We sell period-style furniture for homes and small studies, and customers keep asking for a compact writing desk that can be shut and locked at the end of the day. We need a slant-front desk: a case on legs, with drawers below and a sloping flap that opens to make the writing surface.

1. One person writes at it on an ordinary chair. The writing surface stands 720 to 780 mm above the floor.
2. Open and unloaded, the surface lies within 1 degree of level. At least 650 mm of width and 450 mm of depth are free for work.
3. At least 600 mm is clear under the lowered flap for the user's thighs.
4. Shut, it takes up no more than 1,000 mm of width, 520 mm of depth and 1,050 mm of height, over everything that sticks out.
5. Empty, it weighs no more than 40 kg, so that two people can carry it.
6. With the drawers shut, the open flap bears 200 N at its middle without damage or tipping.
7. Two large drawers take A4 paper lying flat, are at least 100 mm deep inside, and carry 100 N each. They can be opened while the flap is down.
8. Behind the flap there are places to sort letters, and small closed storage. The flap locks with a key.
9. It lives in heated rooms at 35 to 65% humidity. Nothing may jam or split through the seasons.
10. The style is Louis XV, in a warm mid-brown wood.
11. We expect to sell 200 a year.

The maker is a small furniture works with sawing, planing, routing, turning, veneering, pressing, upholstery and spray finishing. It buys castings, machined and sheet metal parts, plastics, glass and hardware from outside suppliers.

The designer's answer:

**What the flap asks for**

The flap sets the hard load case. The brief asks for 200 N at its middle, but people also lean on the edge, so I size the supports for the same 200 N there. The second case is the seasons: I allow solid cherry 1.1% of movement across its grain in a year. The third is a foot dragged over the floor, which I take as 100 N sideways.

**Where the knees go**

I put the deck at 744 mm. Two drawers could stand side by side under it and leave knee room below. But 100 mm inside needs an opening of about 116 mm, and with an 18 mm rail under it the case would end near 553 mm, or near 589 mm with the deck at its highest, short of the 600 mm for thighs. So I stack two full-width drawers, and the sitter's legs go under the flap alone. The case is 850 mm wide and 400 mm deep.

The flap slopes at 33 degrees. At 45 degrees the same flap would bring the desk to about 975 mm. That is allowed, but I want the lower outline, 926 mm to the top. The price is a long swing of 147 degrees.

**Holding the flap level**

Brass stays from the sides are the first option. Fixed 150 mm out on the flap and 130 mm above the deck at 200 mm back, each would pull about 265 N with 200 N on the flap's middle, and would stand up over the ends of the writing surface. Two bars drawn out from under the deck (lopers) bear the flap from below without that pull, so I take those.

Each loper is 21.5 by 18.5 mm and 360 mm long. It comes out 220 mm, which leaves 140 mm housed. With 200 N on the edge, 285 mm out, each bears 200 × 285 / 2 = 28.5 Nm where it leaves the case. Its section modulus is 21.5 × 18.5² / 6 = 1,226 mm³, so the stress is about 23 MPa. Beech, stained to match, takes that well. The bar keeps its full depth there and tapers only further out, toward a felt pad that meets the flap's show face. A dowel in its side runs in a slot of the housing and stops it both ways. A lean over one bar alone doubles the stress to 46 MPa, still under half of beech's 100 MPa or so. But the 400 N that I reckon with for the straps would make it 93 MPa, and a stronger bar must be worked out for that before release.

**Wide panels that stay still**

A solid side 320 mm deep would move 3.5 mm against its dowels, so the sides, deck, back and flap panel are plywood veneered in cherry. Solid cherry is kept for narrow pieces: legs, front rails, drawer fronts, and a top only 147 mm deep. The pigeonhole boards are solid too, with 1.5 mm to swell toward the back.

The flap is a 22 mm panel tongued into a cherry frame, which is mitred and splined at its two upper corners. Carried near its ends, 747 mm apart, with 200 N in the middle, it sees 37.4 Nm. Counting only the 197 mm of panel below the lock, that is about 2.4 MPa. Its body drops into the opening, and an 8 mm lip covers the 1.5 mm gap. The lippings on the sides are 0.5 mm thinner than the lock rail, so the flap rests on the rail and does not bind.

**Curves from straight blanks**

Each leg runs up into its post in one piece. A separate leg would put the whole bending moment of a dragged foot on a joint at the knee. The leg is one profile routed on two adjoining faces of a blank just over 50 mm square. At 125 mm up it is about 27 mm square, and a 100 N drag gives roughly 4 MPa.

The serpentine is only 7 mm deep, so I rout it from solid boards with flat backs and need no bending moulds. The drawer fronts, divider, loper rail and apron share one curve.

**Drawers**

Side-mounted metal slides would show as soon as a drawer opens. I use waxed beech runners with upstands as guides, 1 mm of play at each side and 2 mm on top. A 137 mm drawer swells about 1.5 mm, so the top play covers it. Sides and backs are ash, 10 mm thick, housed together with a 6 mm plywood bottom in grooves. The front's lip overlaps the posts by 13 mm and stops the drawer.

The lip stops it only inward, and a hard pull would drop a full drawer, about 15 kg, on the sitter. So a beech turn-button, 8 mm thick, is screwed to the inside of each large drawer's back. It lies flat while the drawer goes in, and is then turned up by a hand inside the drawer. It rises 10 mm behind the rail above and stops the drawer at 294 mm, with 68 mm of the sides still in the case.

**Held to the wall**

Standing free, the desk has only about 58 Nm to hold it against tipping, so each rear post is strapped to the wall. I reckon with both large drawers out and full, which costs 2 × (44 × 0.294 + 100 × 0.109) = 48 Nm. A child of 30 kg on a drawer's front, 303 mm ahead of the feet, adds 89 Nm. A lean of 400 N on the flap's edge adds 400 × 0.285 = 114 Nm and is the worse, so the straps must hold 114 + 48 - 58 = 104 Nm. They run level or downward to the wall and so pull at least 0.4 m from the front feet: 260 N at most for the two.

A steel plate with a bar for the strap sits behind each rear post on two 3 × 30 mm screws. If one plate bears it all, that is 130 N a screw, which 28 mm in cherry holds well. The plate stands out 7 mm, less than the rear knees. In the box go two webbing straps with buckles, two wall plates, and screws with plugs for masonry, none of them in the model yet; on a hollow wall the plates must be screwed to studs. The wall plates sit lower than those on the desk, and the straps are pulled tight from beside it.

**Metal and bought parts**

Handles and escutcheons are sand-cast brass. The handles are tapped for M4 screws from inside the drawer, and the escutcheons are ground flat behind. Knobs are turned from brass bar. The felt is cut from sheet.

Hinges, the half-mortise lock with its key and strike, dowels, screws, nails and strap plates are bought. The bolt throws 8 mm and crosses the 1.5 mm gap, so 6.5 mm enters the strike. The drawers have no locks; their escutcheons are ornament.

Show wood is sanded, glued up, stained and varnished. Running faces stay free of varnish and are waxed.

**Putting it together**

1. Glue runners and legs to each side. Glue the deck to its rail and loper housings, and the top to the lock rail.
2. Join the left end, rails, deck and right end, and check the diagonals.
3. Lower in the pigeonhole bays, then fit the top and the lippings.
4. Slide in the lopers and glue in their stop dowels from behind, while the back is still off. Screw on the back and the strap plates.
5. Fit the strike, hang the flap on its hinges, slide in the drawers, and turn up the buttons of the two large ones.

**Check against the brief**

1. Surface height: met, 744 mm.
2. Level: met by calculation. The 0.5 mm of loper play over about 210 mm is 0.14 degree; with the tail lifted as well it is about 0.35. Free area: met, 770 mm between the posts and about 536 mm deep; the stays still to be added may take up to 60 mm of that width at each end. A 3 mm gap runs along the hinge line, and the knuckles stand 2.5 mm proud.
3. Thigh room: met, 689 mm under the key and 703 mm under the lopers. It exists only under the flap, because the apron comes down to about 316 mm.
4. Size: met, about 870 × 455 × 930 mm over knees, handles and key.
5. Mass: met, 35 kg calculated.
6. Flap load: strength met by calculation. For tipping I estimate 35 × 9.81 × 0.17 = 58 Nm of holding moment, against 200 × 0.139 = 28 Nm. To be tested.
7. Drawers: A4 met, with 748 by about 327 mm inside, and 319 mm in front of the turn-button. Depth met, 118 mm up to the lowered back. The 100 N load is to be tested. They open under the flap, but the hanging key clears the upper drawer by only about 4 mm, and a hard lean on the flap can close that gap. The key comes out, and is better out.
8. Storage and lock: met, with pigeonholes, two small drawers and a lever lock.
9. Seasons: met by calculation for the drawers and panels, and for the lopers, where beech swells about 2%, or 0.4 mm in 0.5 mm of play. The solid top moves about 1 mm between its outer dowels in the plywood sides and the rear posts; whether that joint bears it is still to be worked out. All to be tested in a damp room and a dry one.
10. Style: met with cabriole legs, serpentine fronts and stained cherry.
11. Volume: routing from blanks and sand casting suit 200 a year.

Some weak spots remain, and the first three can injure someone. Before the desk goes on sale the flap must have its stays and stronger lopers, and the straps and turn-buttons must be tested. Unless it is strapped to a sound wall, about 200 N on the flap's very edge tips the desk, and less does so with drawers out; a child on an open drawer can tip it too. The flap has no stay, so it must not be lowered with the lopers in. A stay at each end must catch it just below level, bear its fall and a lean on it, and leave 650 mm of the width free. Where it is fixed, how it folds, and what the shock of the fall does to its screws are still to be worked out. A large drawer whose turn-button is left lying can still be pulled right out, and how it hangs on the button with 100 N in it is to be tested. The large drawers also rack if unwaxed and pulled by one handle. The lopers' stop dowels are glued, so the bars do not come out again.

design.py (build123d, millimetres) builds the pieces and their assembly, and ends with product, the parts list, where each made piece names the folder of its shop programs. Its other words: bodies: what moves as one, the first standing still; joins: how the copies of a body hold; joints: a tree, each at 0 in the pose drawn; after: joints that move first; holds_by: the pair that keeps a setting, or hand, or load; stops: copies that meet at the end of a range; followers: pushed along until they touch; order: each copy with the way it comes from, and how far; show: about six seconds of the product at work; pushed: stays until it is moved on; carries: the load of its use; yearly: how many are made in a year; spec: the ratings, loads, sizes and flows of such a product; turn: leaves its place by turning. Part 1 of 2:

FILE: design.py
"""Slant-front desk in cherry: two serpentine drawers, and a flap that lies on two lopers."""
from collections import namedtuple
from math import cos, degrees, hypot, radians, sin, sqrt

from build123d import *


# Case: y = 0 is the face of the front posts
WIDTH, DEPTH, HEIGHT, DECK = 850, 400, 926, 744
POST, DECK_T, EDGE_R = 40, 22, 8
SIDE_T, TOP_T = 18, 18
OUT = WIDTH / 2
INNER, LINING, SPAN = OUT - POST, OUT - SIDE_T, DEPTH - 2 * POST
UNDER_TOP, UNDER_DECK = HEIGHT - TOP_T, DECK - DECK_T
HOUSED, FIT, PLAY = 6, 0.2, 0.5  # depth of housings, glued fit, running fit
PLY_OVER = 0.5  # bought plywood of 4 or 6 may be 0.4 over its size (EN 315)
DECK_TONGUE = 16  # cut to size, whatever the deck's thickness
CORNER_R = 3.2  # inside corners of routed recesses
PILOT_D, CLEAR_D, SINK_D, M4_CLEAR = 2.1, 3.4, 6.2, 4.5  # holes for 3 mm wood screws and for M4
QUIRK_R, QUIRK_DEEP = 2, 1.8  # the round groove on drawers and posts

# Cabriole legs: (distance outward from the post's outer or inner face, height)
KNEE_TOP, EAR = 372, 331
LEG_OUTER = [(0, KNEE_TOP), (6, 352), (10, 320), (4.5, 260), (-3, 199), (-8, 125), (-2.5, 50), (7, 0)]
LEG_INNER = [(0, EAR), (4.5, 323), (7.5, 310), (8, 290), (5, 235), (3, 170), (6.5, 100), (13, 50), (22, 0)]
BEAD_R, BEAD_STEP, BEAD_LOW, BEAD_TOP, BEAD_PILOT, BEAD_QUIRK = 12, 1, 392, 678, 6, 17  # corner bead of the front posts

# Serpentine front: crests and hollows (x, depth), from the middle and from the end toward the ridge
RIDGE, RIDGE_Y, LIP_X, HANDLE_X = 82, 1, 398, 231
CENTRE_WAVE = [(0, 0), (55, 5.5)]
WING_WAVE = [(LIP_X, 0), (310, 6), (HANDLE_X, 0), (125, 7)]
APRON_TOP, DIVIDER_T, DRAWER_PITCH = 391, 18, 157
APRON_T = POST  # reaches back to the runners
CENTRE_SCALLOP = [(0, 316), (25, 318), (58, 325), (RIDGE, 321)]  # (x, height)
WING_SCALLOP = [(RIDGE, 321), (120, 332), (220, 322), (325, 338), (INNER, EAR)]
SIDE_SCALLOP = [(0, 328), (100, 342), (SPAN / 2, EAR)]
DRAWER_Z = [APRON_TOP, APRON_TOP + DRAWER_PITCH]
DIVIDER_Z, LOPER_RAIL_Z = (z + DRAWER_PITCH - DIVIDER_T for z in DRAWER_Z)
LEDGE, GUIDE_H = 18, 12  # drawer runners
BACK_T, BACK_LAP, BACK_SCREW_L = 12, 18, 30  # the back stops the small drawers
REAR_RAIL_T, REAR_RAIL_H = 22, 50
BACK_Y, BACK_Z = DEPTH - BACK_T, KNEE_TOP + 5
REAR_RAIL_Y, REAR_RAIL_Z = BACK_Y - REAR_RAIL_T, [APRON_TOP - DIVIDER_T, UNDER_DECK - REAR_RAIL_H]
BACK_SCREW_X, BACK_SCREW_Z = INNER + BACK_LAP / 2, [435, 580, 735, 880]
STRAP_X, STRAP_Z, STRAP_T, STRAP_SCREWS = INNER + BACK_LAP + 11, 800, 2, [-18, 18]  # plates for the wall straps, behind the rear posts

# Dowels
DOWEL_D, DOWEL_L, TOP_DOWEL_IN = 8, 35, 11
DOWEL_X = OUT - SIDE_T / 2
FRONT_DOWEL_Z, REAR_DOWEL_Z, TOP_DOWEL_Y, DECK_DOWEL_X = [440, 590, 665], [460, 620, 840], [285, 330, 380], [-200, 0, 200]
APRON_DOWELS = [(APRON_T / 2, -14), (APRON_T / 2, -40)]  # (y, z) from each rail's origin
DIVIDER_DOWELS, LOPER_RAIL_DOWELS, DECK_RAIL_DOWELS = ([(12, z), (28, z)] for z in (DIVIDER_T / 2, 8, DECK_T / 2))
REAR_RAIL_DOWELS = [(REAR_RAIL_T / 2, z) for z in (12, REAR_RAIL_H - 12)]
FRONT_RAILS = {"Apron-1": (0, APRON_TOP, APRON_DOWELS), "Divider-1": (0, DIVIDER_Z, DIVIDER_DOWELS),
               "Loper rail-1": (0, LOPER_RAIL_Z, LOPER_RAIL_DOWELS), "Deck rail-1": (0, UNDER_DECK, DECK_RAIL_DOWELS)}
REAR_RAILS = {f"Rear rail-{k + 1}": (REAR_RAIL_Y, z, REAR_RAIL_DOWELS) for k, z in enumerate(REAR_RAIL_Z)}

# Lopers
LOPER_W, LOPER_Z = 21.5, 703
LOPER_TRAVEL, HOUSING_WALL = 220, 10
LOPER_H, LOPER_L = UNDER_DECK - PLAY - LOPER_Z, POST + SPAN
LOPER_X, CHANNEL_X = INNER - PLAY - LOPER_W / 2, INNER - LOPER_W - 2 * PLAY
STOP_Y = POST + (SPAN + LOPER_TRAVEL) / 2  # a dowel in the loper's side runs in the housing's slot
STOP_SHIFT, STOP_IN = 10, 16  # two staggered blind holes serve right and left, and keep its glue out of the channel
FELT_T, FELT_L, FELT_Y, FELT_R = 2, 40, 8, 2
RELIEF, RELIEF_L = 1, 200  # the loper's top falls from full depth to the felt
KNOB_D, KNOB_L, KNOB_NECK, KNOB_BASE = 14, 18, 7, 11
KNOB_THREAD, KNOB_IN = 9, 6  # depth of the M4 thread, and how far the screw goes in
HANGER_L, HANGER_M4 = 30, 10  # the loper knob's bolt, and its metric end

# Flap: x across, y up the slope from the hinge pin, z out from the inner face
SLOPE, FLAP_T, HINGE_OUT = 33, 22, 1.5
FLAP = Plane((0, -HINGE_OUT, DECK), x_dir=(1, 0, 0), z_dir=(0, -sin(radians(SLOPE)), cos(radians(SLOPE))))
FLAP_EDGE = [(0, 287), (110, 283), (205, 278), (295, 284), (355, 290), (400, 277), (413, 244), (408, 170), (412, 90), (416, -20)]
OVOLO_W, OVOLO_STEP, OVOLO_R = 4, 1, 3  # the moulding along that edge
REBATE, BODY_Y, FLAP_GAP = 14, 270, 1.5  # the flap's body enters the case, and its lip covers the gap
FRAME_T, LIPPING_W = 15, 25  # lock rail and lippings frame the opening
HINGE_GAP = 0.5  # the lippings are thinner, so that the flap rests on the lock rail and doesn't bind
BODY_X, OPENING = OUT - LIPPING_W - FLAP_GAP, BODY_Y + FLAP_GAP
BED = FLAP.offset(REBATE - FRAME_T)  # the slope of sides and posts
CREST = (HEIGHT - DECK - REBATE * cos(radians(SLOPE))) / sin(radians(SLOPE))
CREST_Y = FLAP.from_local_coords((0, CREST, REBATE)).Y
LIPPING_L, LIPPING_Y = OPENING - HINGE_OUT, (OPENING + HINGE_OUT) / 2
LIPPING_DOWELS, LIPPING_DOWEL_IN = [-70, 70], 9
PANEL_X, PANEL_LOW, PANEL_HIGH = 370, 28, 248
MITRE_END = (BODY_X + 2 * (BODY_X - PANEL_X), BODY_Y + 2 * (BODY_Y - PANEL_HIGH))
TONGUE_L, GROOVE_W, TONGUE_CORNER, SPLINE_DEEP = 10, 7, 6, 25
GROOVE_DEEP = TONGUE_L + FIT
GROOVE_X, GROOVE_Y, GROOVE_Z = PANEL_X + GROOVE_DEEP, PANEL_HIGH + GROOVE_DEEP, REBATE - GROOVE_W
SPLINES = [Pos(s * BODY_X, BODY_Y, GROOVE_Z + GROOVE_W / 2) * Rot(Z=-45 * s) for s in (1, -1)]  # one across each mitre
HINGE_X, HINGE_L = 278, 60
LEAF_W, LEAF_T, HINGE_PIN = 20, 2.5, 2.5
HINGE_SCREWS = [(x, 11.5) for x in (-20, 0, 20)]
BACKSET, KEYHOLE_D, KEYHOLE_W, KEYHOLE_L = 15, 8, 5, 11
KEY_Y = BODY_Y - BACKSET
KEY_SLOT = [(0, KEY_Y - KEYHOLE_L + KEYHOLE_D / 2), (0, KEY_Y)]  # behind the escutcheon
KEY_D, BOW_R, BOW_Z = 5.5, 10, 40  # under the open flap the bow hangs clear of the upper drawer
LOCK_PLATE_T, LOCK_T = 1.5, 7
LOCK_STEPS = [(76, 45, LOCK_PLATE_T), (44, 33, LOCK_T)]  # width, height and depth of the lock's plate and box
BIT_R, BIT_W, BOLT_X, BOLT_W, BOLT_TAIL, BOLT_LUG, THROW = 9.5, 3, 5.5, 12, 11.5, 8, 8
LOCK_SCREWS = [(x, y) for x in (-31, 31) for y in (-22, 9)]  # from the key
STRIKE_W, STRIKE_H, STRIKE_PLAY, STRIKE_SCREWS = 50, 13, 1, [(-18, 6.5), (18, 6.5)]
STRIKE = Plane((BOLT_X + BOLT_W / 2, OPENING, 0), x_dir=(1, 0, 0), z_dir=(0, -1, 0))

# Pigeonholes
NICHE_Y, NICHE_T, NICHE_HOUSED, UPRIGHT_X = 265, 9, 4, [105, 295]
NICHE_H, NICHE_D, NICHE_Z = UNDER_TOP - DECK, BACK_Y - NICHE_Y, (UNDER_TOP + DECK) / 2
BOARD_D = NICHE_D - 1.5  # the solid boards have room to swell toward the back
BAY_X, BAY_W, BAY_H = sum(UPRIGHT_X) / 2, UPRIGHT_X[1] - UPRIGHT_X[0] - NICHE_T, 60
SHELF_Z = [s * (BAY_H + NICHE_T) / 2 for s in (-1, 1)]  # a small drawer runs between two shelves, and passes under the lock rail

# Drawers: origin in the middle of the bottom, at the back of the front's lip
Drawer = namedtuple("Drawer", "width height depth wall floor floor_z")
SMALL_LIP, BACK_LOWER = 6, 5
SIDE_PLAY, TOP_PLAY, REAR_PLAY = 1, 2, 4  # the top play takes a year's swelling of front and sides, 1.1%
BIG = Drawer(2 * (INNER - SIDE_PLAY), DRAWER_PITCH - DIVIDER_T - TOP_PLAY, REAR_RAIL_Y - REAR_PLAY, 10, 6, 8)
SMALL = Drawer(BAY_W - 2 * SIDE_PLAY, BAY_H - TOP_PLAY, NICHE_D - SMALL_LIP, 8, 4, 5)
PROUD, FRONT_QUIRK = 16, 11
BUTTON_W, BUTTON_T, BUTTON_Z, BUTTON_CATCH = 16, 8, 110, 10  # turned up, the button rises this far behind the rail above
BUTTON_L = DRAWER_PITCH - DIVIDER_T + BUTTON_CATCH - BUTTON_Z - BUTTON_W / 2  # from its screw to the centre of its round end
HANDLE_Z, ESCUTCHEON_Z = 68, 76
HANDLE_PITCH, HANDLE_SCREW_L, KNOB_SCREW_L = 76, 35, 25  # M4 screws, a handle's at the standard 76 centres
HEEL_X = 43  # a heel above each screw keeps the handle from rocking
WASHER_D, WASHER_BORE, WASHER_T = 12, 4.3, 1
SEAT_Y, SEAT_D, SEAT_ENDS = 12, 13, [(HANDLE_PITCH / 2, -7), (HEEL_X, 12.5)]  # the handles' bosses are let in
SEATS = [[(s * HANDLE_X + e * x, HANDLE_Z + z) for x, z in SEAT_ENDS] for s in (1, -1) for e in (1, -1)]
HANDLE_GRIP = SEAT_Y + 1.5 * BIG.wall  # wood under the washer
HANDLE_THREAD = HANDLE_SCREW_L - WASHER_T - HANDLE_GRIP + 3  # the tap's lead lies past the screw's tip

# Handle, in the plane of its scrolls, which leans out from the drawer. Leaves: (x, y, radius) of root and of tip
HANDLE_LEAN, STEM_R = 40, 3.2
SCREW_Y, STAND_OFF = -6, 19.5  # where the screws enter: 20 is left for the fingers behind the grip
BOSS_W, BOSS_DRAFT, BOSS_ENDS = 12, 2, [(HANDLE_PITCH / 2, -11), (HEEL_X, 1)]
HANDLE_STEM = [(0, -28.5), (17, -28), (29, -19), (37, -8), (50, 0), (65, -2)]
HANDLE_LEAVES = [((58, 1, 4.2), (80, -8, 1.8)), ((56, 2, 3), (74, 0, 2.4)), ((52, 2, 2.6), (68, 4.5, 2.7)),
                 ((46, 1, 2.4), (60, 7, 2.8)), ((41, -2, 2.5), (52, 7.5, 2.6)), ((38, -5, 2.2), (44, 5, 2.7)),
                 ((60, -1, 2.3), (69, -7, 2.5)), ((53, -1, 2.1), (58, -6.5, 2.6)),
                 ((36, -7, 3), (29, 2.5, 3.6)), ((30, 3.5, 2.9), (23.5, 3.5, 3.5)),
                 ((36, -10, 2.4), (45, -15, 3.6)), ((43, -17, 2.6), (52, -12, 2.9)), ((35, -12, 2), (39, -18, 2.3)),
                 ((25, -23, 2.6), (15, -28, 4.6)), ((13, -27, 2), (5, -25.5, 2.8)), ((14, -29, 2.2), (8.5, -31, 2.7))]
HANDLE_CENTRE = [((-4.5, -30, 4), (4.5, -30, 4)), ((0, -28.5, 4.4), (0, -24.5, 2.6))]
HANDLE_SEAT = Plane((0, SCREW_Y, -STAND_OFF), x_dir=(1, 0, 0), z_dir=(0, -sin(radians(HANDLE_LEAN)), cos(radians(HANDLE_LEAN))))

# Escutcheon, from the middle of the keyhole
PLATE_T, PLATE_DRAFT = 2.6, 5
PIN_D, PIN_L, PIN_Y, PIN_PILOT = 1.4, 12, [8, -19], (1, 10)  # the pilot hole's diameter and depth
PLATE_EDGE = [(3, 15), (11, 9), (13, 0), (14, -7), (7, -17), (8, -26), (2, -31)]
PLATE_LEAVES = [((4.5, 10, 1.8), (6, 15, 2.5)), ((7, 7, 1.9), (11.5, 11.5, 2.6)), ((6, 2, 2.1), (12, 2.5, 2.8)),
                ((12, 1, 2), (14.5, -7, 2.7)), ((10.5, -2, 2.4), (6.5, -13, 2.2)), ((13, -9, 1.7), (9.5, -15, 2.1)),
                ((5.8, -14, 1.8), (8, -22, 2.6)), ((3.5, -23, 1.9), (6.5, -28, 2.4))]
PLATE_CENTRE = [((0, 12.5, 2), (0, 16, 3)), ((0, -24.5, 2.3), (0, -31, 3.2))]

HANDS = {"right": 1, "left": -1}
FOOT = (Align.CENTER, Align.CENTER, Align.MIN)
FRONT = (Align.CENTER, Align.MIN, Align.MIN)


def block(x, y, z, mode=Mode.ADD):
    """A box between three pairs of faces."""
    with Locations((sum(x) / 2, sum(y) / 2, sum(z) / 2)):
        Box(x[1] - x[0], y[1] - y[0], z[1] - z[0], mode=mode)


def holes(points, way, d, depth):
    with Locations(*[Plane(p, z_dir=way) for p in points]):
        Cylinder(d / 2, depth, align=FOOT, mode=Mode.SUBTRACT)


def slot(ends, width):
    SlotCenterPoint((Vector(ends[0]) + Vector(ends[1])) / 2, ends[1], width)


def dowel_holes(points, way, length=DOWEL_L / 2):
    holes(points, way, DOWEL_D, length + 1)


def end_dowel_holes(dowels):
    for s in (1, -1):
        dowel_holes([(s * INNER, y, z) for y, z in dowels], (-s, 0, 0))


def both(half):
    """A row of points from the middle outward, with its mirror image."""
    return [(-x, y) for x, y in half[::-1] if x] + half


def wave():
    """The serpentine: ogees of two arcs, which meet in the two ridges."""
    with BuildLine() as line:
        for turns, way in ((CENTRE_WAVE, (1, 0)), (WING_WAVE, (-1, 0))):
            for a, b in zip(turns, turns[1:]):
                middle = (Vector(a) + Vector(b)) / 2
                TangentArc(a, middle, tangent=way)
                TangentArc(b, middle, tangent=-Vector(way))
            TangentArc(turns[-1], (RIDGE, RIDGE_Y), tangent=way)
        mirror(about=Plane.YZ)
    return Wire(line.edges())


def quirk(path):
    """The round groove along a path."""
    return Solid.sweep(Face(Wire.make_circle(QUIRK_R, Plane(path @ 0, z_dir=path % 0))), path)


def serpentine(back):
    """Plan of a shaped front, from its crests at y = 0 to a flat back."""
    with BuildSketch() as plan:
        with BuildLine():
            add(wave())
            Polyline((LIP_X, 0), (LIP_X, back), (-LIP_X, back), (-LIP_X, 0))
        make_face()
    return plan.sketch


# Legs and sides

def cabriole():
    """A front right leg up to its post: one profile cut from two sides. Origin under the post's outer corner."""
    with BuildSketch() as profile:
        with BuildLine():
            outer = Spline(*LEG_OUTER)
            inner = Spline(*[(x - POST, z) for x, z in LEG_INNER])
            Line(outer @ 1, inner @ 1)
            Polyline(outer @ 0, (-POST, KNEE_TOP), inner @ 0)
        make_face()
    with BuildPart() as leg:
        extrude(Plane.XZ.offset(POST) * profile.sketch, 3 * POST, dir=(0, 1, 0))
        extrude(Plane((POST, 0, 0), x_dir=(0, -1, 0), z_dir=(-1, 0, 0)) * profile.sketch, 3 * POST, dir=(-1, 0, 0), mode=Mode.INTERSECT)
    return leg.part


def bead_quirks():
    """Paths of the grooves beside the corner bead, on the post's front and outer face."""
    with BuildLine(Plane.XZ.offset(QUIRK_R - QUIRK_DEEP)) as line:
        low, high = BEAD_LOW - BEAD_QUIRK, BEAD_TOP + BEAD_QUIRK
        FilletPolyline((15, low), (-BEAD_QUIRK, low), (-BEAD_QUIRK, high), (15, high), radius=BEAD_QUIRK - 1)
    return [line.wire(), line.wire().mirror(Plane((0, 0, 0), z_dir=(1, 1, 0)))]


def bead_cut():
    """The room round the stopped corner bead."""
    x = BEAD_PILOT / 2 - BEAD_STEP
    with BuildSketch(Plane.XY.offset(BEAD_LOW)) as section:
        with Locations((x, BEAD_R + BEAD_STEP)):
            Rectangle(BEAD_R + BEAD_PILOT / 2, POST, align=Align.MAX)
        with Locations((-BEAD_R - BEAD_STEP, BEAD_R + BEAD_STEP)):
            Circle(BEAD_R, mode=Mode.SUBTRACT)
    with BuildPart() as room:
        extrude(section.sketch, BEAD_TOP - BEAD_LOW)
        revolve(section.sketch, Axis((x, 0, BEAD_LOW), (0, -1, 0)), 180)
        mirror(about=Plane.XY.offset((BEAD_LOW + BEAD_TOP) / 2))
    return room.part


def make_front_leg_right():
    with BuildPart() as leg:
        block((-POST, 0), (0, POST), (BEAD_TOP, HEIGHT))
        fillet(leg.edges().filter_by(Axis.Z).sort_by_distance((0, 0, DECK))[0], EDGE_R)
        block((-POST, 0), (0, POST), (KNEE_TOP, BEAD_TOP))
        add(cabriole())
        split(bisect_by=BED, keep=Keep.BOTTOM)
        add(bead_cut(), mode=Mode.SUBTRACT)
        for path in bead_quirks():
            add(quirk(path), mode=Mode.SUBTRACT)
        dowel_holes([(-POST, y + dy, z + dz) for y, z, dowels in FRONT_RAILS.values() for dy, dz in dowels], (1, 0, 0))
        dowel_holes([(DOWEL_X - OUT, POST, z) for z in FRONT_DOWEL_Z], (0, -1, 0))
    return leg.part


def make_front_leg_left():
    return mirror(make_front_leg_right(), Plane.YZ)


def make_rear_leg_right():
    with BuildPart() as leg:
        add(cabriole().mirror(Plane.XZ))
        block((-POST, 0), (-POST, 0), (KNEE_TOP, UNDER_TOP))
        with BuildSketch(Plane.XZ):  # rebate for the back
            with Locations((-POST, BACK_Z)):
                RectangleRounded(2 * BACK_LAP, HEIGHT, 5, align=(Align.CENTER, Align.MIN))
        extrude(amount=BACK_T, mode=Mode.SUBTRACT)
        holes([(BACK_SCREW_X - OUT, -BACK_T, z) for z in BACK_SCREW_Z], (0, -1, 0), PILOT_D, BACK_SCREW_L - BACK_T + 1)
        holes([(STRAP_X - OUT, 0, STRAP_Z + z) for z in STRAP_SCREWS], (0, -1, 0), PILOT_D, BACK_SCREW_L - STRAP_T + 1)
        dowel_holes([(-POST, y + dy - DEPTH, z + dz) for y, z, dowels in REAR_RAILS.values() for dy, dz in dowels], (1, 0, 0))
        dowel_holes([(DOWEL_X - OUT, -POST, z) for z in REAR_DOWEL_Z], (0, 1, 0))
        dowel_holes([(DOWEL_X - OUT, TOP_DOWEL_Y[-1] - DEPTH, UNDER_TOP)], (0, 0, -1), DOWEL_L - TOP_DOWEL_IN)
    return leg.part


def make_rear_leg_left():
    return mirror(make_rear_leg_right(), Plane.YZ)


def make_side_right():
    """Origin on the inner face, under the front of the case."""
    with BuildPart() as side:
        with BuildSketch(Plane.YZ):
            with BuildLine():
                scallop = Spline(*[(DEPTH / 2 + y, z) for y, z in both(SIDE_SCALLOP)])
                Polyline(scallop @ 0, (POST, UNDER_TOP), (DEPTH - POST, UNDER_TOP), scallop @ 1)
            make_face()
        extrude(amount=SIDE_T)
        split(bisect_by=BED, keep=Keep.BOTTOM)
        for low, high in [(z - DIVIDER_T, z + GUIDE_H) for z in DRAWER_Z] + [(LOPER_RAIL_Z, UNDER_DECK + DECK_TONGUE)]:
            block((0, HOUSED), (0, DEPTH), (low, high + FIT), Mode.SUBTRACT)  # housings
        dowel_holes([(SIDE_T / 2, POST, z) for z in FRONT_DOWEL_Z], (0, 1, 0))
        dowel_holes([(SIDE_T / 2, DEPTH - POST, z) for z in REAR_DOWEL_Z], (0, -1, 0))
        dowel_holes([(SIDE_T / 2, y, UNDER_TOP) for y in TOP_DOWEL_Y[:-1]], (0, 0, -1), DOWEL_L - TOP_DOWEL_IN)
        dowel_holes([BED.from_local_coords((SIDE_T / 2, LIPPING_Y + y)) for y in LIPPING_DOWELS], -BED.z_dir, DOWEL_L - LIPPING_DOWEL_IN)
    return side.part


def make_side_left():
    return mirror(make_side_right(), Plane.YZ)

def make_lipping():
    """The solid edge on a side's slope. Origin in the middle of its lower outer edge."""
    with BuildPart() as lipping:
        Box(LIPPING_W, LIPPING_L, FRAME_T - HINGE_GAP, align=(Align.MAX, Align.CENTER, Align.MIN))
        fillet(lipping.edges().filter_by(Axis.Y).group_by(Axis.Z)[-1].sort_by(Axis.X)[-1], EDGE_R)
        dowel_holes([(DOWEL_X - OUT, y, 0) for y in LIPPING_DOWELS], (0, 0, 1), LIPPING_DOWEL_IN)
    return lipping.part


# Rails and boards of the case

def make_apron():
    """Origin in the middle of its top front edge."""
    with BuildPart() as apron:
        with BuildSketch(Plane.XZ.shift_origin((0, 0, -APRON_TOP)).offset(APRON_T)):
            with BuildLine():
                Spline(*both(CENTRE_SCALLOP))
                mirror(Spline(*WING_SCALLOP), Plane.YZ)
                Polyline((INNER, EAR), (INNER, APRON_TOP), (-INNER, APRON_TOP), (-INNER, EAR))
            make_face()
        extrude(amount=3 * APRON_T, dir=(0, 1, 0))
        extrude(serpentine(APRON_T), APRON_TOP, both=True, mode=Mode.INTERSECT)
        end_dowel_holes(APRON_DOWELS)
    return apron.part


def shaped_rail(height, dowels):
    with BuildPart() as rail:
        extrude(serpentine(POST), height, dir=(0, 0, 1))
        Box(2 * INNER, DEPTH, HEIGHT, mode=Mode.INTERSECT)
        end_dowel_holes(dowels)
    return rail.part


def make_divider():
    return shaped_rail(DIVIDER_T, DIVIDER_DOWELS)


def make_loper_rail():
    with BuildPart() as rail:
        add(shaped_rail(UNDER_DECK - LOPER_RAIL_Z, LOPER_RAIL_DOWELS))
        for window in ((CHANNEL_X, OUT), (-OUT, -CHANNEL_X)):
            block(window, (-POST, DEPTH), (LOPER_Z - LOPER_RAIL_Z, POST), Mode.SUBTRACT)
    return rail.part


def hinge_recesses(face):
    """Room for two hinge leaves, on both sides of a plane whose x axis is the hinge line."""
    with BuildPart() as room:
        with BuildSketch(face):
            with Locations((-HINGE_X, 0), (HINGE_X, 0)):
                RectangleRounded(HINGE_L + FIT, 2 * LEAF_W + FIT, CORNER_R)
        extrude(amount=LEAF_T, both=True)
    return room.part

def make_deck_rail():
    with BuildPart() as rail:
        Box(2 * INNER, POST, DECK_T, align=FRONT)
        add(hinge_recesses(Plane((0, -HINGE_OUT, DECK_T))), mode=Mode.SUBTRACT)
        holes([(s * HINGE_X + x, y - HINGE_OUT, DECK_T - LEAF_T) for s in (1, -1) for x, y in HINGE_SCREWS], (0, 0, -1), PILOT_D, 14.5)
        dowel_holes([(x, POST, DECK_T / 2) for x in DECK_DOWEL_X], (0, -1, 0))
        end_dowel_holes(DECK_RAIL_DOWELS)
    return rail.part


def upright_housings(z):
    with BuildPart() as room:
        with BuildSketch(Plane.XY.offset(z)):
            with Locations(*[(s * x, NICHE_Y + 3) for s in (1, -1) for x in UPRIGHT_X]):
                RectangleRounded(NICHE_T + FIT, NICHE_D + 1, CORNER_R, align=(Align.CENTER, Align.MIN))
        extrude(amount=NICHE_HOUSED + FIT, both=True)
    return room.part


def make_deck():
    """Origin on its underside, under the front of the case."""
    with BuildPart() as deck:
        with BuildSketch() as plan:
            edge, notch_x, notch_y = LINING + HOUSED, INNER - 1, DEPTH - POST - 1
            Polygon(*both([(edge, POST), (edge, notch_y), (notch_x, notch_y), (notch_x, BACK_Y)]), align=None)
            fillet([v for v in plan.vertices() if abs(v.X) < INNER and v.Y < BACK_Y - 1], CORNER_R)
        extrude(amount=DECK_T)
        for end in ((LINING - FIT, OUT), (-OUT, FIT - LINING)):
            block(end, (0, DEPTH), (DECK_TONGUE, DECK_T), Mode.SUBTRACT)
        add(upright_housings(DECK_T), mode=Mode.SUBTRACT)
        dowel_holes([(x, POST, DECK_T / 2) for x in DECK_DOWEL_X], (0, 1, 0))
    return deck.part


def make_top():
    """Origin on its underside, over the front of the case."""
    with BuildPart() as top:
        block((-OUT, OUT), (CREST_Y, DEPTH), (0, TOP_T))
        fillet(top.edges().filter_by(Axis.Y).group_by(Axis.Z)[-1], EDGE_R)
        add(upright_housings(0), mode=Mode.SUBTRACT)
        dowel_holes([(s * DOWEL_X, y, 0) for s in (1, -1) for y in TOP_DOWEL_Y], (0, 0, 1), TOP_DOWEL_IN)
    return top.part


def make_lock_rail():
    """Edge-jointed to the top, with its ends lying on the sides' slopes. In the flap's coordinates."""
    with BuildPart() as rail:
        block((-OUT, OUT), (OPENING, CREST), (REBATE - FRAME_T, REBATE))
        fillet(rail.edges().filter_by(Axis.Y).group_by(Axis.Z)[-1], EDGE_R)
        split(bisect_by=Plane((0, CREST, REBATE), z_dir=(0, -cos(radians(SLOPE)), sin(radians(SLOPE)))))
        for width, deep, high in ((STRIKE_W, LOCK_PLATE_T, REBATE), (BOLT_W, THROW + 1, LOCK_T)):  # strike and bolt
            with BuildSketch(Plane(STRIKE.origin).offset(high)):
                with Locations((0, deep)):
                    RectangleRounded(width + 2 * CORNER_R, TOP_T, CORNER_R, align=(Align.CENTER, Align.MAX))
            extrude(amount=-FLAP_T, mode=Mode.SUBTRACT)
        holes([STRIKE.from_local_coords(p) for p in STRIKE_SCREWS], (0, 1, 0), 1.8, 13)
    return rail.part


def make_rear_rail():
    with BuildPart() as rail:
        Box(2 * INNER, REAR_RAIL_T, REAR_RAIL_H, align=FRONT)
        end_dowel_holes(REAR_RAIL_DOWELS)
    return rail.part


def make_back():
    with BuildPart() as back:
        with BuildSketch(Plane.XZ) as outline:
            Rectangle(2 * (INNER + BACK_LAP - FIT), UNDER_TOP - BACK_Z, align=(Align.CENTER, Align.MIN))
            fillet(outline.vertices().group_by(Axis.Y)[0], 6)
        extrude(amount=BACK_T)
        with Locations(*[Plane((s * BACK_SCREW_X, 0, z - BACK_Z), z_dir=(0, 1, 0)) for s in (1, -1) for z in BACK_SCREW_Z]):
            CounterSinkHole(CLEAR_D / 2, SINK_D / 2, counter_sink_angle=90)
    return back.part


def make_runner():
    """Origin in the middle of the running face, at the guide."""
    with BuildPart() as runner:
        block((-LEDGE, LINING + HOUSED - INNER), (-SPAN / 2, SPAN / 2), (-DIVIDER_T, GUIDE_H))
        block((-LEDGE, 0), (-SPAN, SPAN), (0, GUIDE_H), Mode.SUBTRACT)
    return runner.part


def make_loper_housing():
    """Origin in the middle of the channel's floor, at its outer wall."""
    wall, high = CHANNEL_X - INNER, UNDER_DECK - LOPER_Z
    slot = (LOPER_TRAVEL + DOWEL_D) / 2
    with BuildPart() as housing:
        block((wall - HOUSING_WALL, LINING + HOUSED - INNER), (-SPAN / 2, SPAN / 2), (LOPER_RAIL_Z - LOPER_Z, high))
        block((wall, 0), (-SPAN, SPAN), (0, high), Mode.SUBTRACT)
        block((wall - HOUSING_WALL, wall), (STOP_SHIFT - slot, STOP_SHIFT + slot), ((LOPER_H - DOWEL_D) / 2 - 1, high), Mode.SUBTRACT)
    return housing.part


def make_loper():
    seat, nose = LOPER_H - FELT_T, LOPER_H - RELIEF
    with BuildPart() as loper:
        with BuildSketch(Plane.YZ):
            Polygon((0, 0), (LOPER_L, 0), (LOPER_L, LOPER_H), (RELIEF_L, LOPER_H), (FELT_Y + FELT_L, seat),
                    (FELT_Y - FIT, seat), (FELT_Y - FIT, nose), (0, nose), align=None)
        extrude(amount=LOPER_W / 2, both=True)
        for s in (1, -1):
            holes([(-s * LOPER_W / 2, STOP_Y + s * STOP_SHIFT, LOPER_H / 2)], (s, 0, 0), DOWEL_D, STOP_IN)
        holes([(0, 0, LOPER_H / 2)], (0, 1, 0), 2.8, HANGER_L - KNOB_IN + 2)
    return loper.part


def make_felt_pad():
    with BuildPart() as pad:
        with BuildSketch():
            RectangleRounded(LOPER_W - 1, FELT_L, FELT_R, align=(Align.CENTER, Align.MIN))
        extrude(amount=-FELT_T)
    return pad.part


def make_upright():
    """Origin in the middle of its front edge; the shelves' housings look to +x."""
    with BuildPart() as upright:
        with BuildSketch(Plane.YZ) as outline:
            Rectangle(BOARD_D, NICHE_H, align=(Align.MIN, Align.CENTER))
            with Locations((BOARD_D, 0)):
                Rectangle(BOARD_D - 10, NICHE_H + 2 * NICHE_HOUSED, align=(Align.MAX, Align.CENTER))
            fillet([v for v in outline.vertices().group_by(Axis.X)[1] if abs(v.Y) < NICHE_H / 2 + 1], CORNER_R)
        extrude(amount=NICHE_T / 2, both=True)
        with Locations(*[(NICHE_T / 2, 0, z) for z in SHELF_Z]):
            Box(2 * NICHE_HOUSED, 3 * NICHE_D, NICHE_T + FIT, mode=Mode.SUBTRACT)
    return upright.part


def make_shelf():
    with BuildPart() as shelf:
        Box(BAY_W + 2 * NICHE_HOUSED, BOARD_D, NICHE_T, align=(Align.CENTER, Align.MIN, Align.CENTER))
    return shelf.part


# Flap: a veneered panel, tongued into a solid frame with a lip

def flap_edge():
    return Wire(Edge.make_spline(both(FLAP_EDGE)))


def flap_frame(corners):
    """The part of the frame within these corners, with its lip, moulding, groove and slots."""
    with BuildPart() as frame:
        with BuildSketch(Plane.XY.offset(REBATE)) as outline:
            with BuildLine():
                add(edge := flap_edge())
                Line(edge @ 0, edge @ 1)
            make_face()
        extrude(amount=FLAP_T - REBATE - OVOLO_STEP)
        fillet(frame.edges().group_by(Axis.Z)[-1].sort_by(Edge.length)[-1], OVOLO_R)
        with BuildSketch(Plane.XY.offset(REBATE)):
            add(outline.sketch_local)
            offset(amount=-OVOLO_W)
        extrude(amount=FLAP_T - REBATE)
        block((-BODY_X, BODY_X), (0, BODY_Y), (0, REBATE))
        with BuildSketch():
            Polygon(*corners, align=None)
        extrude(amount=2 * FLAP_T, both=True, mode=Mode.INTERSECT)
        block((-GROOVE_X, GROOVE_X), (0, GROOVE_Y), (GROOVE_Z, REBATE), Mode.SUBTRACT)
        with Locations(*SPLINES):
            Box(4 * SPLINE_DEEP, 2 * SPLINE_DEEP, GROOVE_W, mode=Mode.SUBTRACT)
    return frame.part


def make_spline():
    """Origin in its square corner."""
    with BuildPart() as spline:
        with BuildSketch():
            Polygon((0, 0), (-SPLINE_DEEP, -SPLINE_DEEP), (SPLINE_DEEP, -SPLINE_DEEP), align=None)
        extrude(amount=(GROOVE_W - FIT) / 2, both=True)
    return spline.part


def lock_body(play=0):
    """Plate and box of the lock, about the key's axis."""
    with BuildPart() as body:
        for width, high, deep in LOCK_STEPS:
            with BuildSketch() as plan:
                with Locations((0, BACKSET)):
                    Rectangle(width + 2 * play, high + play, align=(Align.CENTER, Align.MAX))
                fillet(plan.vertices().group_by(Axis.Y)[0], CORNER_R)
            extrude(amount=deep)
    return body.part


def lock_room(key_slot):
    with BuildPart() as room:
        add(Pos(0, KEY_Y) * lock_body(FIT))
        with BuildSketch():
            slot(key_slot, KEYHOLE_D)
        extrude(amount=FLAP_T)
    return room.part


def keyhole():
    with BuildSketch() as hole:
        Circle(KEYHOLE_D / 2)
        with Locations((0, -KEYHOLE_L / 2)):
            SlotOverall(KEYHOLE_L, KEYHOLE_W, rotation=90)
    return hole.sketch


def make_flap_stile_right():
    return flap_frame([(PANEL_X, HINGE_OUT), (OUT, HINGE_OUT), MITRE_END, (PANEL_X, PANEL_HIGH)])


def make_flap_stile_left():
    return mirror(make_flap_stile_right(), Plane.YZ)


def make_flap_top_rail():
    with BuildPart() as rail:
        add(flap_frame(both([(PANEL_X, PANEL_HIGH), MITRE_END])))
        add(lock_room(KEY_SLOT), mode=Mode.SUBTRACT)
        holes([(x, KEY_Y + y, LOCK_PLATE_T) for x, y in LOCK_SCREWS if y > 0], (0, 0, 1), PILOT_D, 15)
        holes([(0, KEY_Y + PIN_Y[0], FLAP_T)], (0, 0, -1), *PIN_PILOT)
    return rail.part


def tongue(x, y):
    block(x, y, (GROOVE_Z + FIT / 2, GROOVE_Z + GROOVE_W - FIT / 2))


def make_flap_bottom_rail():
    with BuildPart() as rail:
        block((-PANEL_X, PANEL_X), (HINGE_OUT, PANEL_LOW), (0, FLAP_T))
        tongue((-PANEL_X - TONGUE_L, PANEL_X + TONGUE_L), (HINGE_OUT, PANEL_LOW))
        block((-OUT, OUT), (PANEL_LOW - GROOVE_DEEP, PANEL_LOW), (GROOVE_Z, REBATE), Mode.SUBTRACT)
        add(hinge_recesses(Plane.XY), mode=Mode.SUBTRACT)
        holes([(s * HINGE_X + x, y, LEAF_T) for s in (1, -1) for x, y in HINGE_SCREWS], (0, 0, 1), PILOT_D, 14.5)
    return rail.part


def make_flap_panel():
    with BuildPart() as panel:
        tongue((-PANEL_X - TONGUE_L, PANEL_X + TONGUE_L), (PANEL_LOW - TONGUE_L, PANEL_HIGH + TONGUE_L))
        chamfer(panel.edges().filter_by(Axis.Z).group_by(Axis.Y)[-1], TONGUE_CORNER)  # clears the splines
        block((-PANEL_X, PANEL_X), (PANEL_LOW, PANEL_HIGH), (0, FLAP_T))
        add(lock_room([KEY_SLOT[0], (0, BODY_Y)]), mode=Mode.SUBTRACT)
        holes([(x, KEY_Y + y, LOCK_PLATE_T) for x, y in LOCK_SCREWS if y < 0], (0, 0, 1), PILOT_D, 15)
        holes([(0, KEY_Y + PIN_Y[1], FLAP_T)], (0, 0, -1), *PIN_PILOT)
    return panel.part


# Drawers: front and back are tongued into the sides, and the bottom lies in grooves

def bottom_groove(d, x, y):
    block(x, y, (d.floor_z, d.floor_z + d.floor + PLY_OVER), Mode.SUBTRACT)


def front_joint(d):
    """What a drawer front has behind its lip. It stands clear of the rail that the sides run on"""
    half, tongue_t = d.width / 2 - d.wall, d.wall / 2
    with BuildPart() as joint:
        block((-half, half), (0, d.wall), (PLAY, d.height))
        block((-half - tongue_t + FIT, half + tongue_t - FIT), (d.wall, d.wall + tongue_t), (PLAY, d.height))
        bottom_groove(d, (-d.width, d.width), (d.wall, d.depth))
    return joint.part


def drawer_side(d):
    """Origin in the middle of the inner face's lower edge; the same piece serves left and right."""
    with BuildPart() as side:
        block((0, d.wall), (-d.depth / 2, d.depth / 2), (0, d.height))
        with Locations(*[(0, s * (d.depth / 2 - 1.25 * d.wall), 0) for s in (1, -1)]):
            Box(d.wall, d.wall / 2 + FIT, d.height, align=FOOT, mode=Mode.SUBTRACT)
        bottom_groove(d, (0, d.wall / 2), (-d.depth, d.depth))
    return side.part


def drawer_back(d):
    """Origin in the middle of the inner face's lower edge."""
    half, tongue_t = d.width / 2 - d.wall, d.wall / 2
    with BuildPart() as back:
        block((-half, half), (0, d.wall), (0, d.height - BACK_LOWER))
        block((-half - tongue_t + FIT, half + tongue_t - FIT), (tongue_t, d.wall), (0, d.height - BACK_LOWER))
        bottom_groove(d, (-d.width, d.width), (0, tongue_t))
    return back.part


def drawer_bottom(d):
    with BuildPart() as bottom:
        Box(d.width - d.wall - 2 * PLAY, d.depth - 2.5 * d.wall - 2 * PLAY, d.floor, align=FRONT)
    return bottom.part


def front_quirk():
    """Path of the groove round a drawer's field."""
    inset = FRONT_QUIRK / wave().length
    run = wave().trim(inset, 1 - inset)
    low, high = (Pos(0, QUIRK_DEEP - QUIRK_R - PROUD, z) * run for z in (PLAY + FRONT_QUIRK, BIG.height - FRONT_QUIRK))
    return Wire([*low.edges(), *high.edges(), *[Edge.make_line(low @ t, high @ t) for t in (0, 1)]])


def make_drawer_front():
    with BuildPart() as front:
        extrude(Pos(0, -PROUD, PLAY) * serpentine(PROUD), BIG.height - PLAY, dir=(0, 0, 1))
        fillet([e for e in front.edges() if e.bounding_box().max.Y < -1 and (e.geom_type == GeomType.CIRCLE or abs(e.center().X) > INNER)], EDGE_R)
        for edge in (path := front_quirk()).edges():
            add(quirk(edge), mode=Mode.SUBTRACT)
        with Locations(*[line @ t for line in path.edges().filter_by(Axis.Z) for t in (0, 1)]):
            Sphere(QUIRK_R + 0.03, mode=Mode.SUBTRACT)
        add(front_joint(BIG))
        with BuildSketch(Plane.XZ.offset(SEAT_Y)):
            for ends in SEATS:
                slot(ends, SEAT_D)
        extrude(amount=PROUD, mode=Mode.SUBTRACT)
        holes([(x, -SEAT_Y, HANDLE_Z) for (x, _), _ in SEATS], (0, 1, 0), M4_CLEAR, POST)
        holes([(0, -PROUD, ESCUTCHEON_Z + y) for y in PIN_Y], (0, 1, 0), *PIN_PILOT)
    return front.part


def make_drawer_side():
    return drawer_side(BIG)


def make_drawer_back():
    with BuildPart() as back:
        add(drawer_back(BIG))
        holes([(0, 0, BUTTON_Z)], (0, 1, 0), PILOT_D, 9)
    return back.part


def make_drawer_bottom():
    return drawer_bottom(BIG)


def make_button():
    """The large drawer's outward stop. Origin on its back, at the screw."""
    with BuildPart() as button:
        with BuildSketch():
            slot([(0, 0), (BUTTON_L, 0)], BUTTON_W)
        extrude(amount=BUTTON_T)
        with Locations((0, 0, BUTTON_T)):
            CounterSinkHole(CLEAR_D / 2, SINK_D / 2, counter_sink_angle=90)
    return button.part


def make_small_front():
    with BuildPart() as front:
        block((-SMALL.width / 2, SMALL.width / 2), (-SMALL_LIP, 0), (PLAY, SMALL.height))
        add(front_joint(SMALL))
        holes([(0, -SMALL_LIP, SMALL.height / 2)], (0, 1, 0), M4_CLEAR, POST)
    return front.part


def make_small_side():
    return drawer_side(SMALL)


def make_small_back():
    return drawer_back(SMALL)


def make_small_bottom():
    return drawer_bottom(SMALL)


# Brass fittings

def leaf(root, tip):
    """A drop between two balls (x, y, radius) in the XY plane."""
    (x0, y0, r0), (x1, y1, r1) = root, tip
    length = hypot(x1 - x0, y1 - y0)
    lean = (r0 - r1) / length
    with BuildPart() as drop:
        with BuildSketch(Plane((x0, y0, 0), x_dir=(x1 - x0, y1 - y0, 0), z_dir=(y0 - y1, x1 - x0, 0))):
            with BuildLine():
                flank = Line(*[(x + r * lean, r * sqrt(1 - lean ** 2)) for x, r in ((0, r0), (length, r1))])
                TangentArc(flank @ 0, (-r0, 0), tangent=-(flank % 0))
                TangentArc(flank @ 1, (length + r1, 0), tangent=flank % 1)
                Line((-r0, 0), (length + r1, 0))
            make_face()
        revolve(axis=Axis((x0, y0, 0), (x1 - x0, y1 - y0, 0)))
    return drop.part


def foliage(half, centre):
    mirrored = [[(-x, y, r) for x, y, r in ends] for ends in half]
    return [leaf(*ends) for ends in half + mirrored + centre]

def handle_blank():
    """The handle as cast."""
    with BuildPart() as blank:
        with BuildSketch():
            slot(BOSS_ENDS, BOSS_W)
        extrude(amount=-2 * STAND_OFF, taper=BOSS_DRAFT)
        mirror(about=Plane.YZ)
        split(bisect_by=HANDLE_SEAT)
        with BuildLine() as stem:
            Spline(*both(HANDLE_STEM))
        with BuildSketch(stem.line ^ 0):
            Circle(STEM_R)
        sweep()
        for drop in foliage(HANDLE_LEAVES, HANDLE_CENTRE):
            add(drop)
    return blank.part


def make_handle():
    screws = [HANDLE_SEAT.from_local_coords((s * HANDLE_PITCH / 2, 0)) for s in (1, -1)]
    with BuildPart() as handle:
        add(handle_blank())
        holes(screws, HANDLE_SEAT.z_dir, 4, HANDLE_THREAD)
        holes(screws, HANDLE_SEAT.z_dir, 3.3, HANDLE_THREAD + 1.5)
    return handle.part

def escutcheon_blank(stock=0):
    """The escutcheon as cast, about the middle of its plate, with that stock on its back."""
    with BuildPart() as blank:
        with BuildSketch() as plate:
            Polygon(*both(PLATE_EDGE)[::-1], align=None)
        extrude(amount=PLATE_T / 2, taper=PLATE_DRAFT)
        extrude(plate.sketch, -PLATE_T / 2 - stock, taper=PLATE_DRAFT)
        for drop in foliage(PLATE_LEAVES, PLATE_CENTRE):
            add(drop)
        split(bisect_by=Plane.XY.offset(-PLATE_T / 2 - stock))
        extrude(keyhole(), 2 * PLATE_T, both=True, taper=-PLATE_DRAFT, mode=Mode.SUBTRACT)
    return blank.part


def make_escutcheon():
    with BuildPart() as plate:
        add(escutcheon_blank())
        holes([(0, y, PLATE_T) for y in PIN_Y], (0, 0, -1), PIN_D + 0.1, 2 * PLATE_T)
    return plate.part


def knob_profile():
    base = KNOB_BASE / 2
    with BuildSketch() as profile:
        with BuildLine():
            Polyline((0, KNOB_L), (0, 0), (base, 0), (base, 1.5))
            ThreePointArc((base, 1.5), (KNOB_NECK / 2, 5.5), (base, 9.5))
            head = ThreePointArc((base, 9.5), (KNOB_D / 2, 12.5), (base, 16))
            TangentArc((0, KNOB_L), head @ 1, tangent=(1, 0))
        make_face()
    return profile.sketch


def make_knob():
    with BuildPart() as knob:
        with BuildSketch(Plane.XZ):
            add(knob_profile())
        revolve(axis=Axis.Z)
        holes([(0, 0, 0)], (0, 0, 1), 4, KNOB_THREAD)
        holes([(0, 0, 0)], (0, 0, 1), 3.3, KNOB_THREAD + 2)
    return knob.part


# Bought parts

def hinge_leaf(knuckles):
    """One leaf of a butt hinge: the pin lies along x, the leaf under z = 0."""
    pitch = HINGE_L / 5
    with BuildPart() as part:
        with BuildSketch() as plate:
            with Locations((0, LEAF_W)):
                Rectangle(HINGE_L, LEAF_W - LEAF_T - FIT, align=(Align.CENTER, Align.MAX))
            fillet(plate.vertices().group_by(Axis.Y)[-1], CORNER_R)
            with Locations(*[(k * pitch, 0) for k in knuckles]):
                Rectangle(pitch - FIT, LEAF_W / 2, align=(Align.CENTER, Align.MIN))
        extrude(amount=-LEAF_T)
        with Locations(*[(k * pitch, 0) for k in knuckles]):
            Cylinder(LEAF_T, pitch - FIT, rotation=(0, 90, 0))
        holes([(-HINGE_L, 0, 0)], (1, 0, 0), HINGE_PIN + 0.05, 2 * HINGE_L)
        with Locations(*HINGE_SCREWS):
            CounterSinkHole(CLEAR_D / 2, SINK_D / 2, counter_sink_angle=90)
    return part.part


def make_deck_leaf():
    return hinge_leaf((-2, 0, 2))


def make_flap_leaf():
    return hinge_leaf((-1, 1))


def rod(d, length):
    with BuildPart() as part:
        Cylinder(d / 2, length, align=FOOT)
    return part.part


def make_hinge_pin():
    return rod(HINGE_PIN, HINGE_L)


def make_dowel():
    return rod(DOWEL_D - 0.1, DOWEL_L)


def make_hanger_bolt():
    return rod(4, HANGER_L)


def make_strap_plate():
    """The wall strap loops round its bar. Origin in the middle of its back."""
    with BuildPart() as plate:
        block((-10, 10), (-26, 26), (0, STRAP_T))
        block((-10, 10), (-4, 4), (0, 7))
        block((-8, 8), (-5, 5), (STRAP_T, 5.5), Mode.SUBTRACT)
        with Locations(*[(0, y, STRAP_T) for y in STRAP_SCREWS]):
            CounterSinkHole(CLEAR_D / 2, SINK_D / 2, counter_sink_angle=90)
    return plate.part


def make_washer():
    with BuildPart() as washer:
        add(rod(WASHER_D, WASHER_T))
        holes([(0, 0, 0)], (0, 0, 1), WASHER_BORE, WASHER_T)
    return washer.part


def make_lock_case():
    """Half-mortise lock, about the key's axis."""
    room = (LOCK_PLATE_T, LOCK_T - LOCK_PLATE_T)
    with BuildPart() as case:
        add(lock_body())
        holes([(0, 0, room[0])], (0, 0, 1), 2 * BIT_R + 1, room[1] - room[0])
        block((BOLT_X - 0.1, BOLT_X + BOLT_W + 0.1), (-BOLT_TAIL, BACKSET), room, Mode.SUBTRACT)
        block((BOLT_X, BOLT_X + BOLT_W + 3), (-BOLT_LUG, THROW), room, Mode.SUBTRACT)
        holes([(0, 0, 0)], (0, 0, 1), KEY_D + FIT, LOCK_T)
        with BuildSketch(Plane.XY.offset(room[1])):
            Rectangle(BIT_W + 1, BIT_R + PLAY, align=(Align.CENTER, Align.MAX))
        extrude(amount=LOCK_T, mode=Mode.SUBTRACT)
        with Locations(*[Plane(p, z_dir=(0, 0, -1)) for p in LOCK_SCREWS]):
            CounterSinkHole(CLEAR_D / 2, SINK_D / 2, counter_sink_angle=90)
    return case.part


def make_lock_bolt():
    thick, reach = (LOCK_PLATE_T + 0.1, LOCK_T - LOCK_PLATE_T - 0.1), sqrt(BIT_R ** 2 - BOLT_X ** 2)
    with BuildPart() as bolt:
        block((BOLT_X, BOLT_X + BOLT_W), (-BOLT_TAIL, BACKSET), thick)
        block((BOLT_X, BOLT_X + BOLT_W + 2.5), (-BOLT_LUG, 0), thick)  # stop lug
        block((0, BIT_R + PLAY), (-reach - FIT, reach - THROW), thick, Mode.SUBTRACT)  # notch for the key's bit
    return bolt.part


def make_key():
    with BuildPart() as key:
        Cylinder(KEY_D / 2, BOW_Z - BOW_R, align=FOOT)
        with BuildSketch(Plane.XY.offset(LOCK_PLATE_T + FIT)):  # bit
            SlotOverall(BIT_R, BIT_W, align=(Align.MAX, Align.CENTER))
        extrude(amount=LOCK_T - 2 * LOCK_PLATE_T - 2 * FIT)
        with Locations((0, 0, BOW_Z - BOW_R - 2)):
            Sphere(3.6)
        with Locations(Plane.XZ.shift_origin((0, 0, BOW_Z))):
            Torus(BOW_R, 2.2)
            with PolarLocations(BOW_R + 1, 7, -15, 210, endpoint=True):
                Sphere(2.8)
    return key.part


def make_strike():
    with BuildPart() as strike:
        block((-STRIKE_W / 2, STRIKE_W / 2), (0, STRIKE_H), (-LOCK_PLATE_T, 0))
        Box(BOLT_W + 3 * STRIKE_PLAY, 2 * (LOCK_T - LOCK_PLATE_T + STRIKE_PLAY), LOCK_T, mode=Mode.SUBTRACT)
        with Locations(*STRIKE_SCREWS):
            CounterSinkHole(1.4, 2.6, counter_sink_angle=90)
    return strike.part


def turned(*profile):
    with BuildPart() as part:
        with BuildSketch(Plane.XZ):
            Polygon(*profile, align=None)
        revolve(axis=Axis.Z)
    return part.part


def wood_screw(d, length):
    return turned((0, 0), (0, -length), (0.1, -length), (d / 2, 1.2 * d - length), (d / 2, -d / 2), (d, 0))


def pan_screw(length):
    return turned((0, 3.1), (0, -length), (2, -length), (2, 0), (4, 0), (4, 1.4), (2.45, 3.1))


def make_pin():
    return turned((0, 1), (0, -PIN_L), (PIN_D / 2, 2 - PIN_L), (PIN_D / 2, 0), (1.4, 0), (1.2, 0.6), (0.6, 1))


# Where the copies stand

def toward(point, way):
    return Plane(point, z_dir=way).location


def box_places(d, origins):
    """Places of the sides, backs and bottoms of drawers."""
    return ([o * Pos(s * (d.width / 2 - d.wall), d.depth / 2) * Rot(Z=90 - 90 * s) for o in origins for s in (1, -1)],
            [o * Pos(0, d.depth - 2 * d.wall) for o in origins], [o * Pos(0, d.wall + PLAY, d.floor_z) for o in origins])


DOWELS = []  # (step of the glue-up, middle, way, the two copies)
for hand, s in HANDS.items():
    side, front, rear = f"Side {hand}-1", f"Front leg {hand}-1", f"Rear leg {hand}-1"
    DOWELS += [(front, (s * DOWEL_X, POST, z), (0, 1, 0), (side, front)) for z in FRONT_DOWEL_Z]
    DOWELS += [(rear, (s * DOWEL_X, DEPTH - POST, z), (0, 1, 0), (side, rear)) for z in REAR_DOWEL_Z]
    DOWELS += [(hand, (s * INNER, y + dy, z + dz), (1, 0, 0), (rail, leg)) for leg, rails in ((front, FRONT_RAILS), (rear, REAR_RAILS))
               for rail, (y, z, dowels) in rails.items() for dy, dz in dowels]
    DOWELS += [("top", (s * DOWEL_X, y, UNDER_TOP + TOP_DOWEL_IN - DOWEL_L / 2), (0, 0, 1), ("Top-1", under))
               for y, under in zip(TOP_DOWEL_Y, (side, side, rear))]
DOWELS += [("deck", (x, POST, DECK - DECK_T / 2), (0, 1, 0), ("Deck-1", "Deck rail-1")) for x in DECK_DOWEL_X]
DOWELS += [("slope", BED.from_local_coords((s * DOWEL_X, LIPPING_Y + y, LIPPING_DOWEL_IN - DOWEL_L / 2)), BED.z_dir, (f"Side {hand}-1", f"Lipping-{k}"))
           for k, (hand, s) in enumerate(HANDS.items(), 1) for y in LIPPING_DOWELS]

FACING = Plane.XZ.location  # z toward the viewer, y up
ON_FLAP, ON_LOCK, ON_STRIKE = FLAP.location, FLAP.location * Pos(0, KEY_Y), FLAP.location * STRIKE.location
DRAWERS = [Pos(0, 0, z) for z in DRAWER_Z]
SMALL_DRAWERS = [Pos(s * BAY_X, NICHE_Y + SMALL_LIP, NICHE_Z - BAY_H / 2) for s in (1, -1)]
LOPERS = [Pos(s * LOPER_X, 0, LOPER_Z) for s in (1, -1)]
HANDLES = [o * Pos(s * HANDLE_X, -SEAT_Y, HANDLE_Z) * FACING for o in DRAWERS for s in (1, -1)]
WASHERS = [p * Pos(s * HANDLE_PITCH / 2, 0, -HANDLE_GRIP) * Rot(X=180) for p in HANDLES for s in (1, -1)]
SMALL_WASHERS = [o * toward((0, 1.5 * SMALL.wall, SMALL.height / 2), (0, 1, 0)) for o in SMALL_DRAWERS]
ESCUTCHEONS = [o * Pos(0, -PROUD - PLATE_T / 2, ESCUTCHEON_Z) * FACING for o in DRAWERS] + [ON_LOCK * Pos(0, 0, FLAP_T + PLATE_T / 2)]
BUTTONS = [o * Pos(0, BIG.depth - 2 * BIG.wall, BUTTON_Z) * FACING for o in DRAWERS]  # lying, as when the drawer slides in
STRAP_PLATES = [Pos(s * STRAP_X, DEPTH, STRAP_Z) * Rot(X=-90) for s in (1, -1)]
DECK_LEAVES = [Pos(s * HINGE_X, -HINGE_OUT, DECK) for s in (1, -1)]
FLAP_LEAVES = [ON_FLAP * Pos(s * HINGE_X, 0) * Rot(Y=180) for s in (1, -1)]

if __name__ == "__main__":
    dowel, runner, housing, loper, pad = make_dowel(), make_runner(), make_loper_housing(), make_loper(), make_felt_pad()
    rear_rail, upright, shelf, front, small_front = make_rear_rail(), make_upright(), make_shelf(), make_drawer_front(), make_small_front()
    side, back, bottom = make_drawer_side(), make_drawer_back(), make_drawer_bottom()
    small_side, small_back, small_bottom = make_small_side(), make_small_back(), make_small_bottom()
    handle, escutcheon, knob, hanger, pin = make_handle(), make_escutcheon(), make_knob(), make_hanger_bolt(), make_pin()
    deck_leaf, flap_leaf, hinge_pin, lipping, spline = make_deck_leaf(), make_flap_leaf(), make_hinge_pin(), make_lipping(), make_spline()
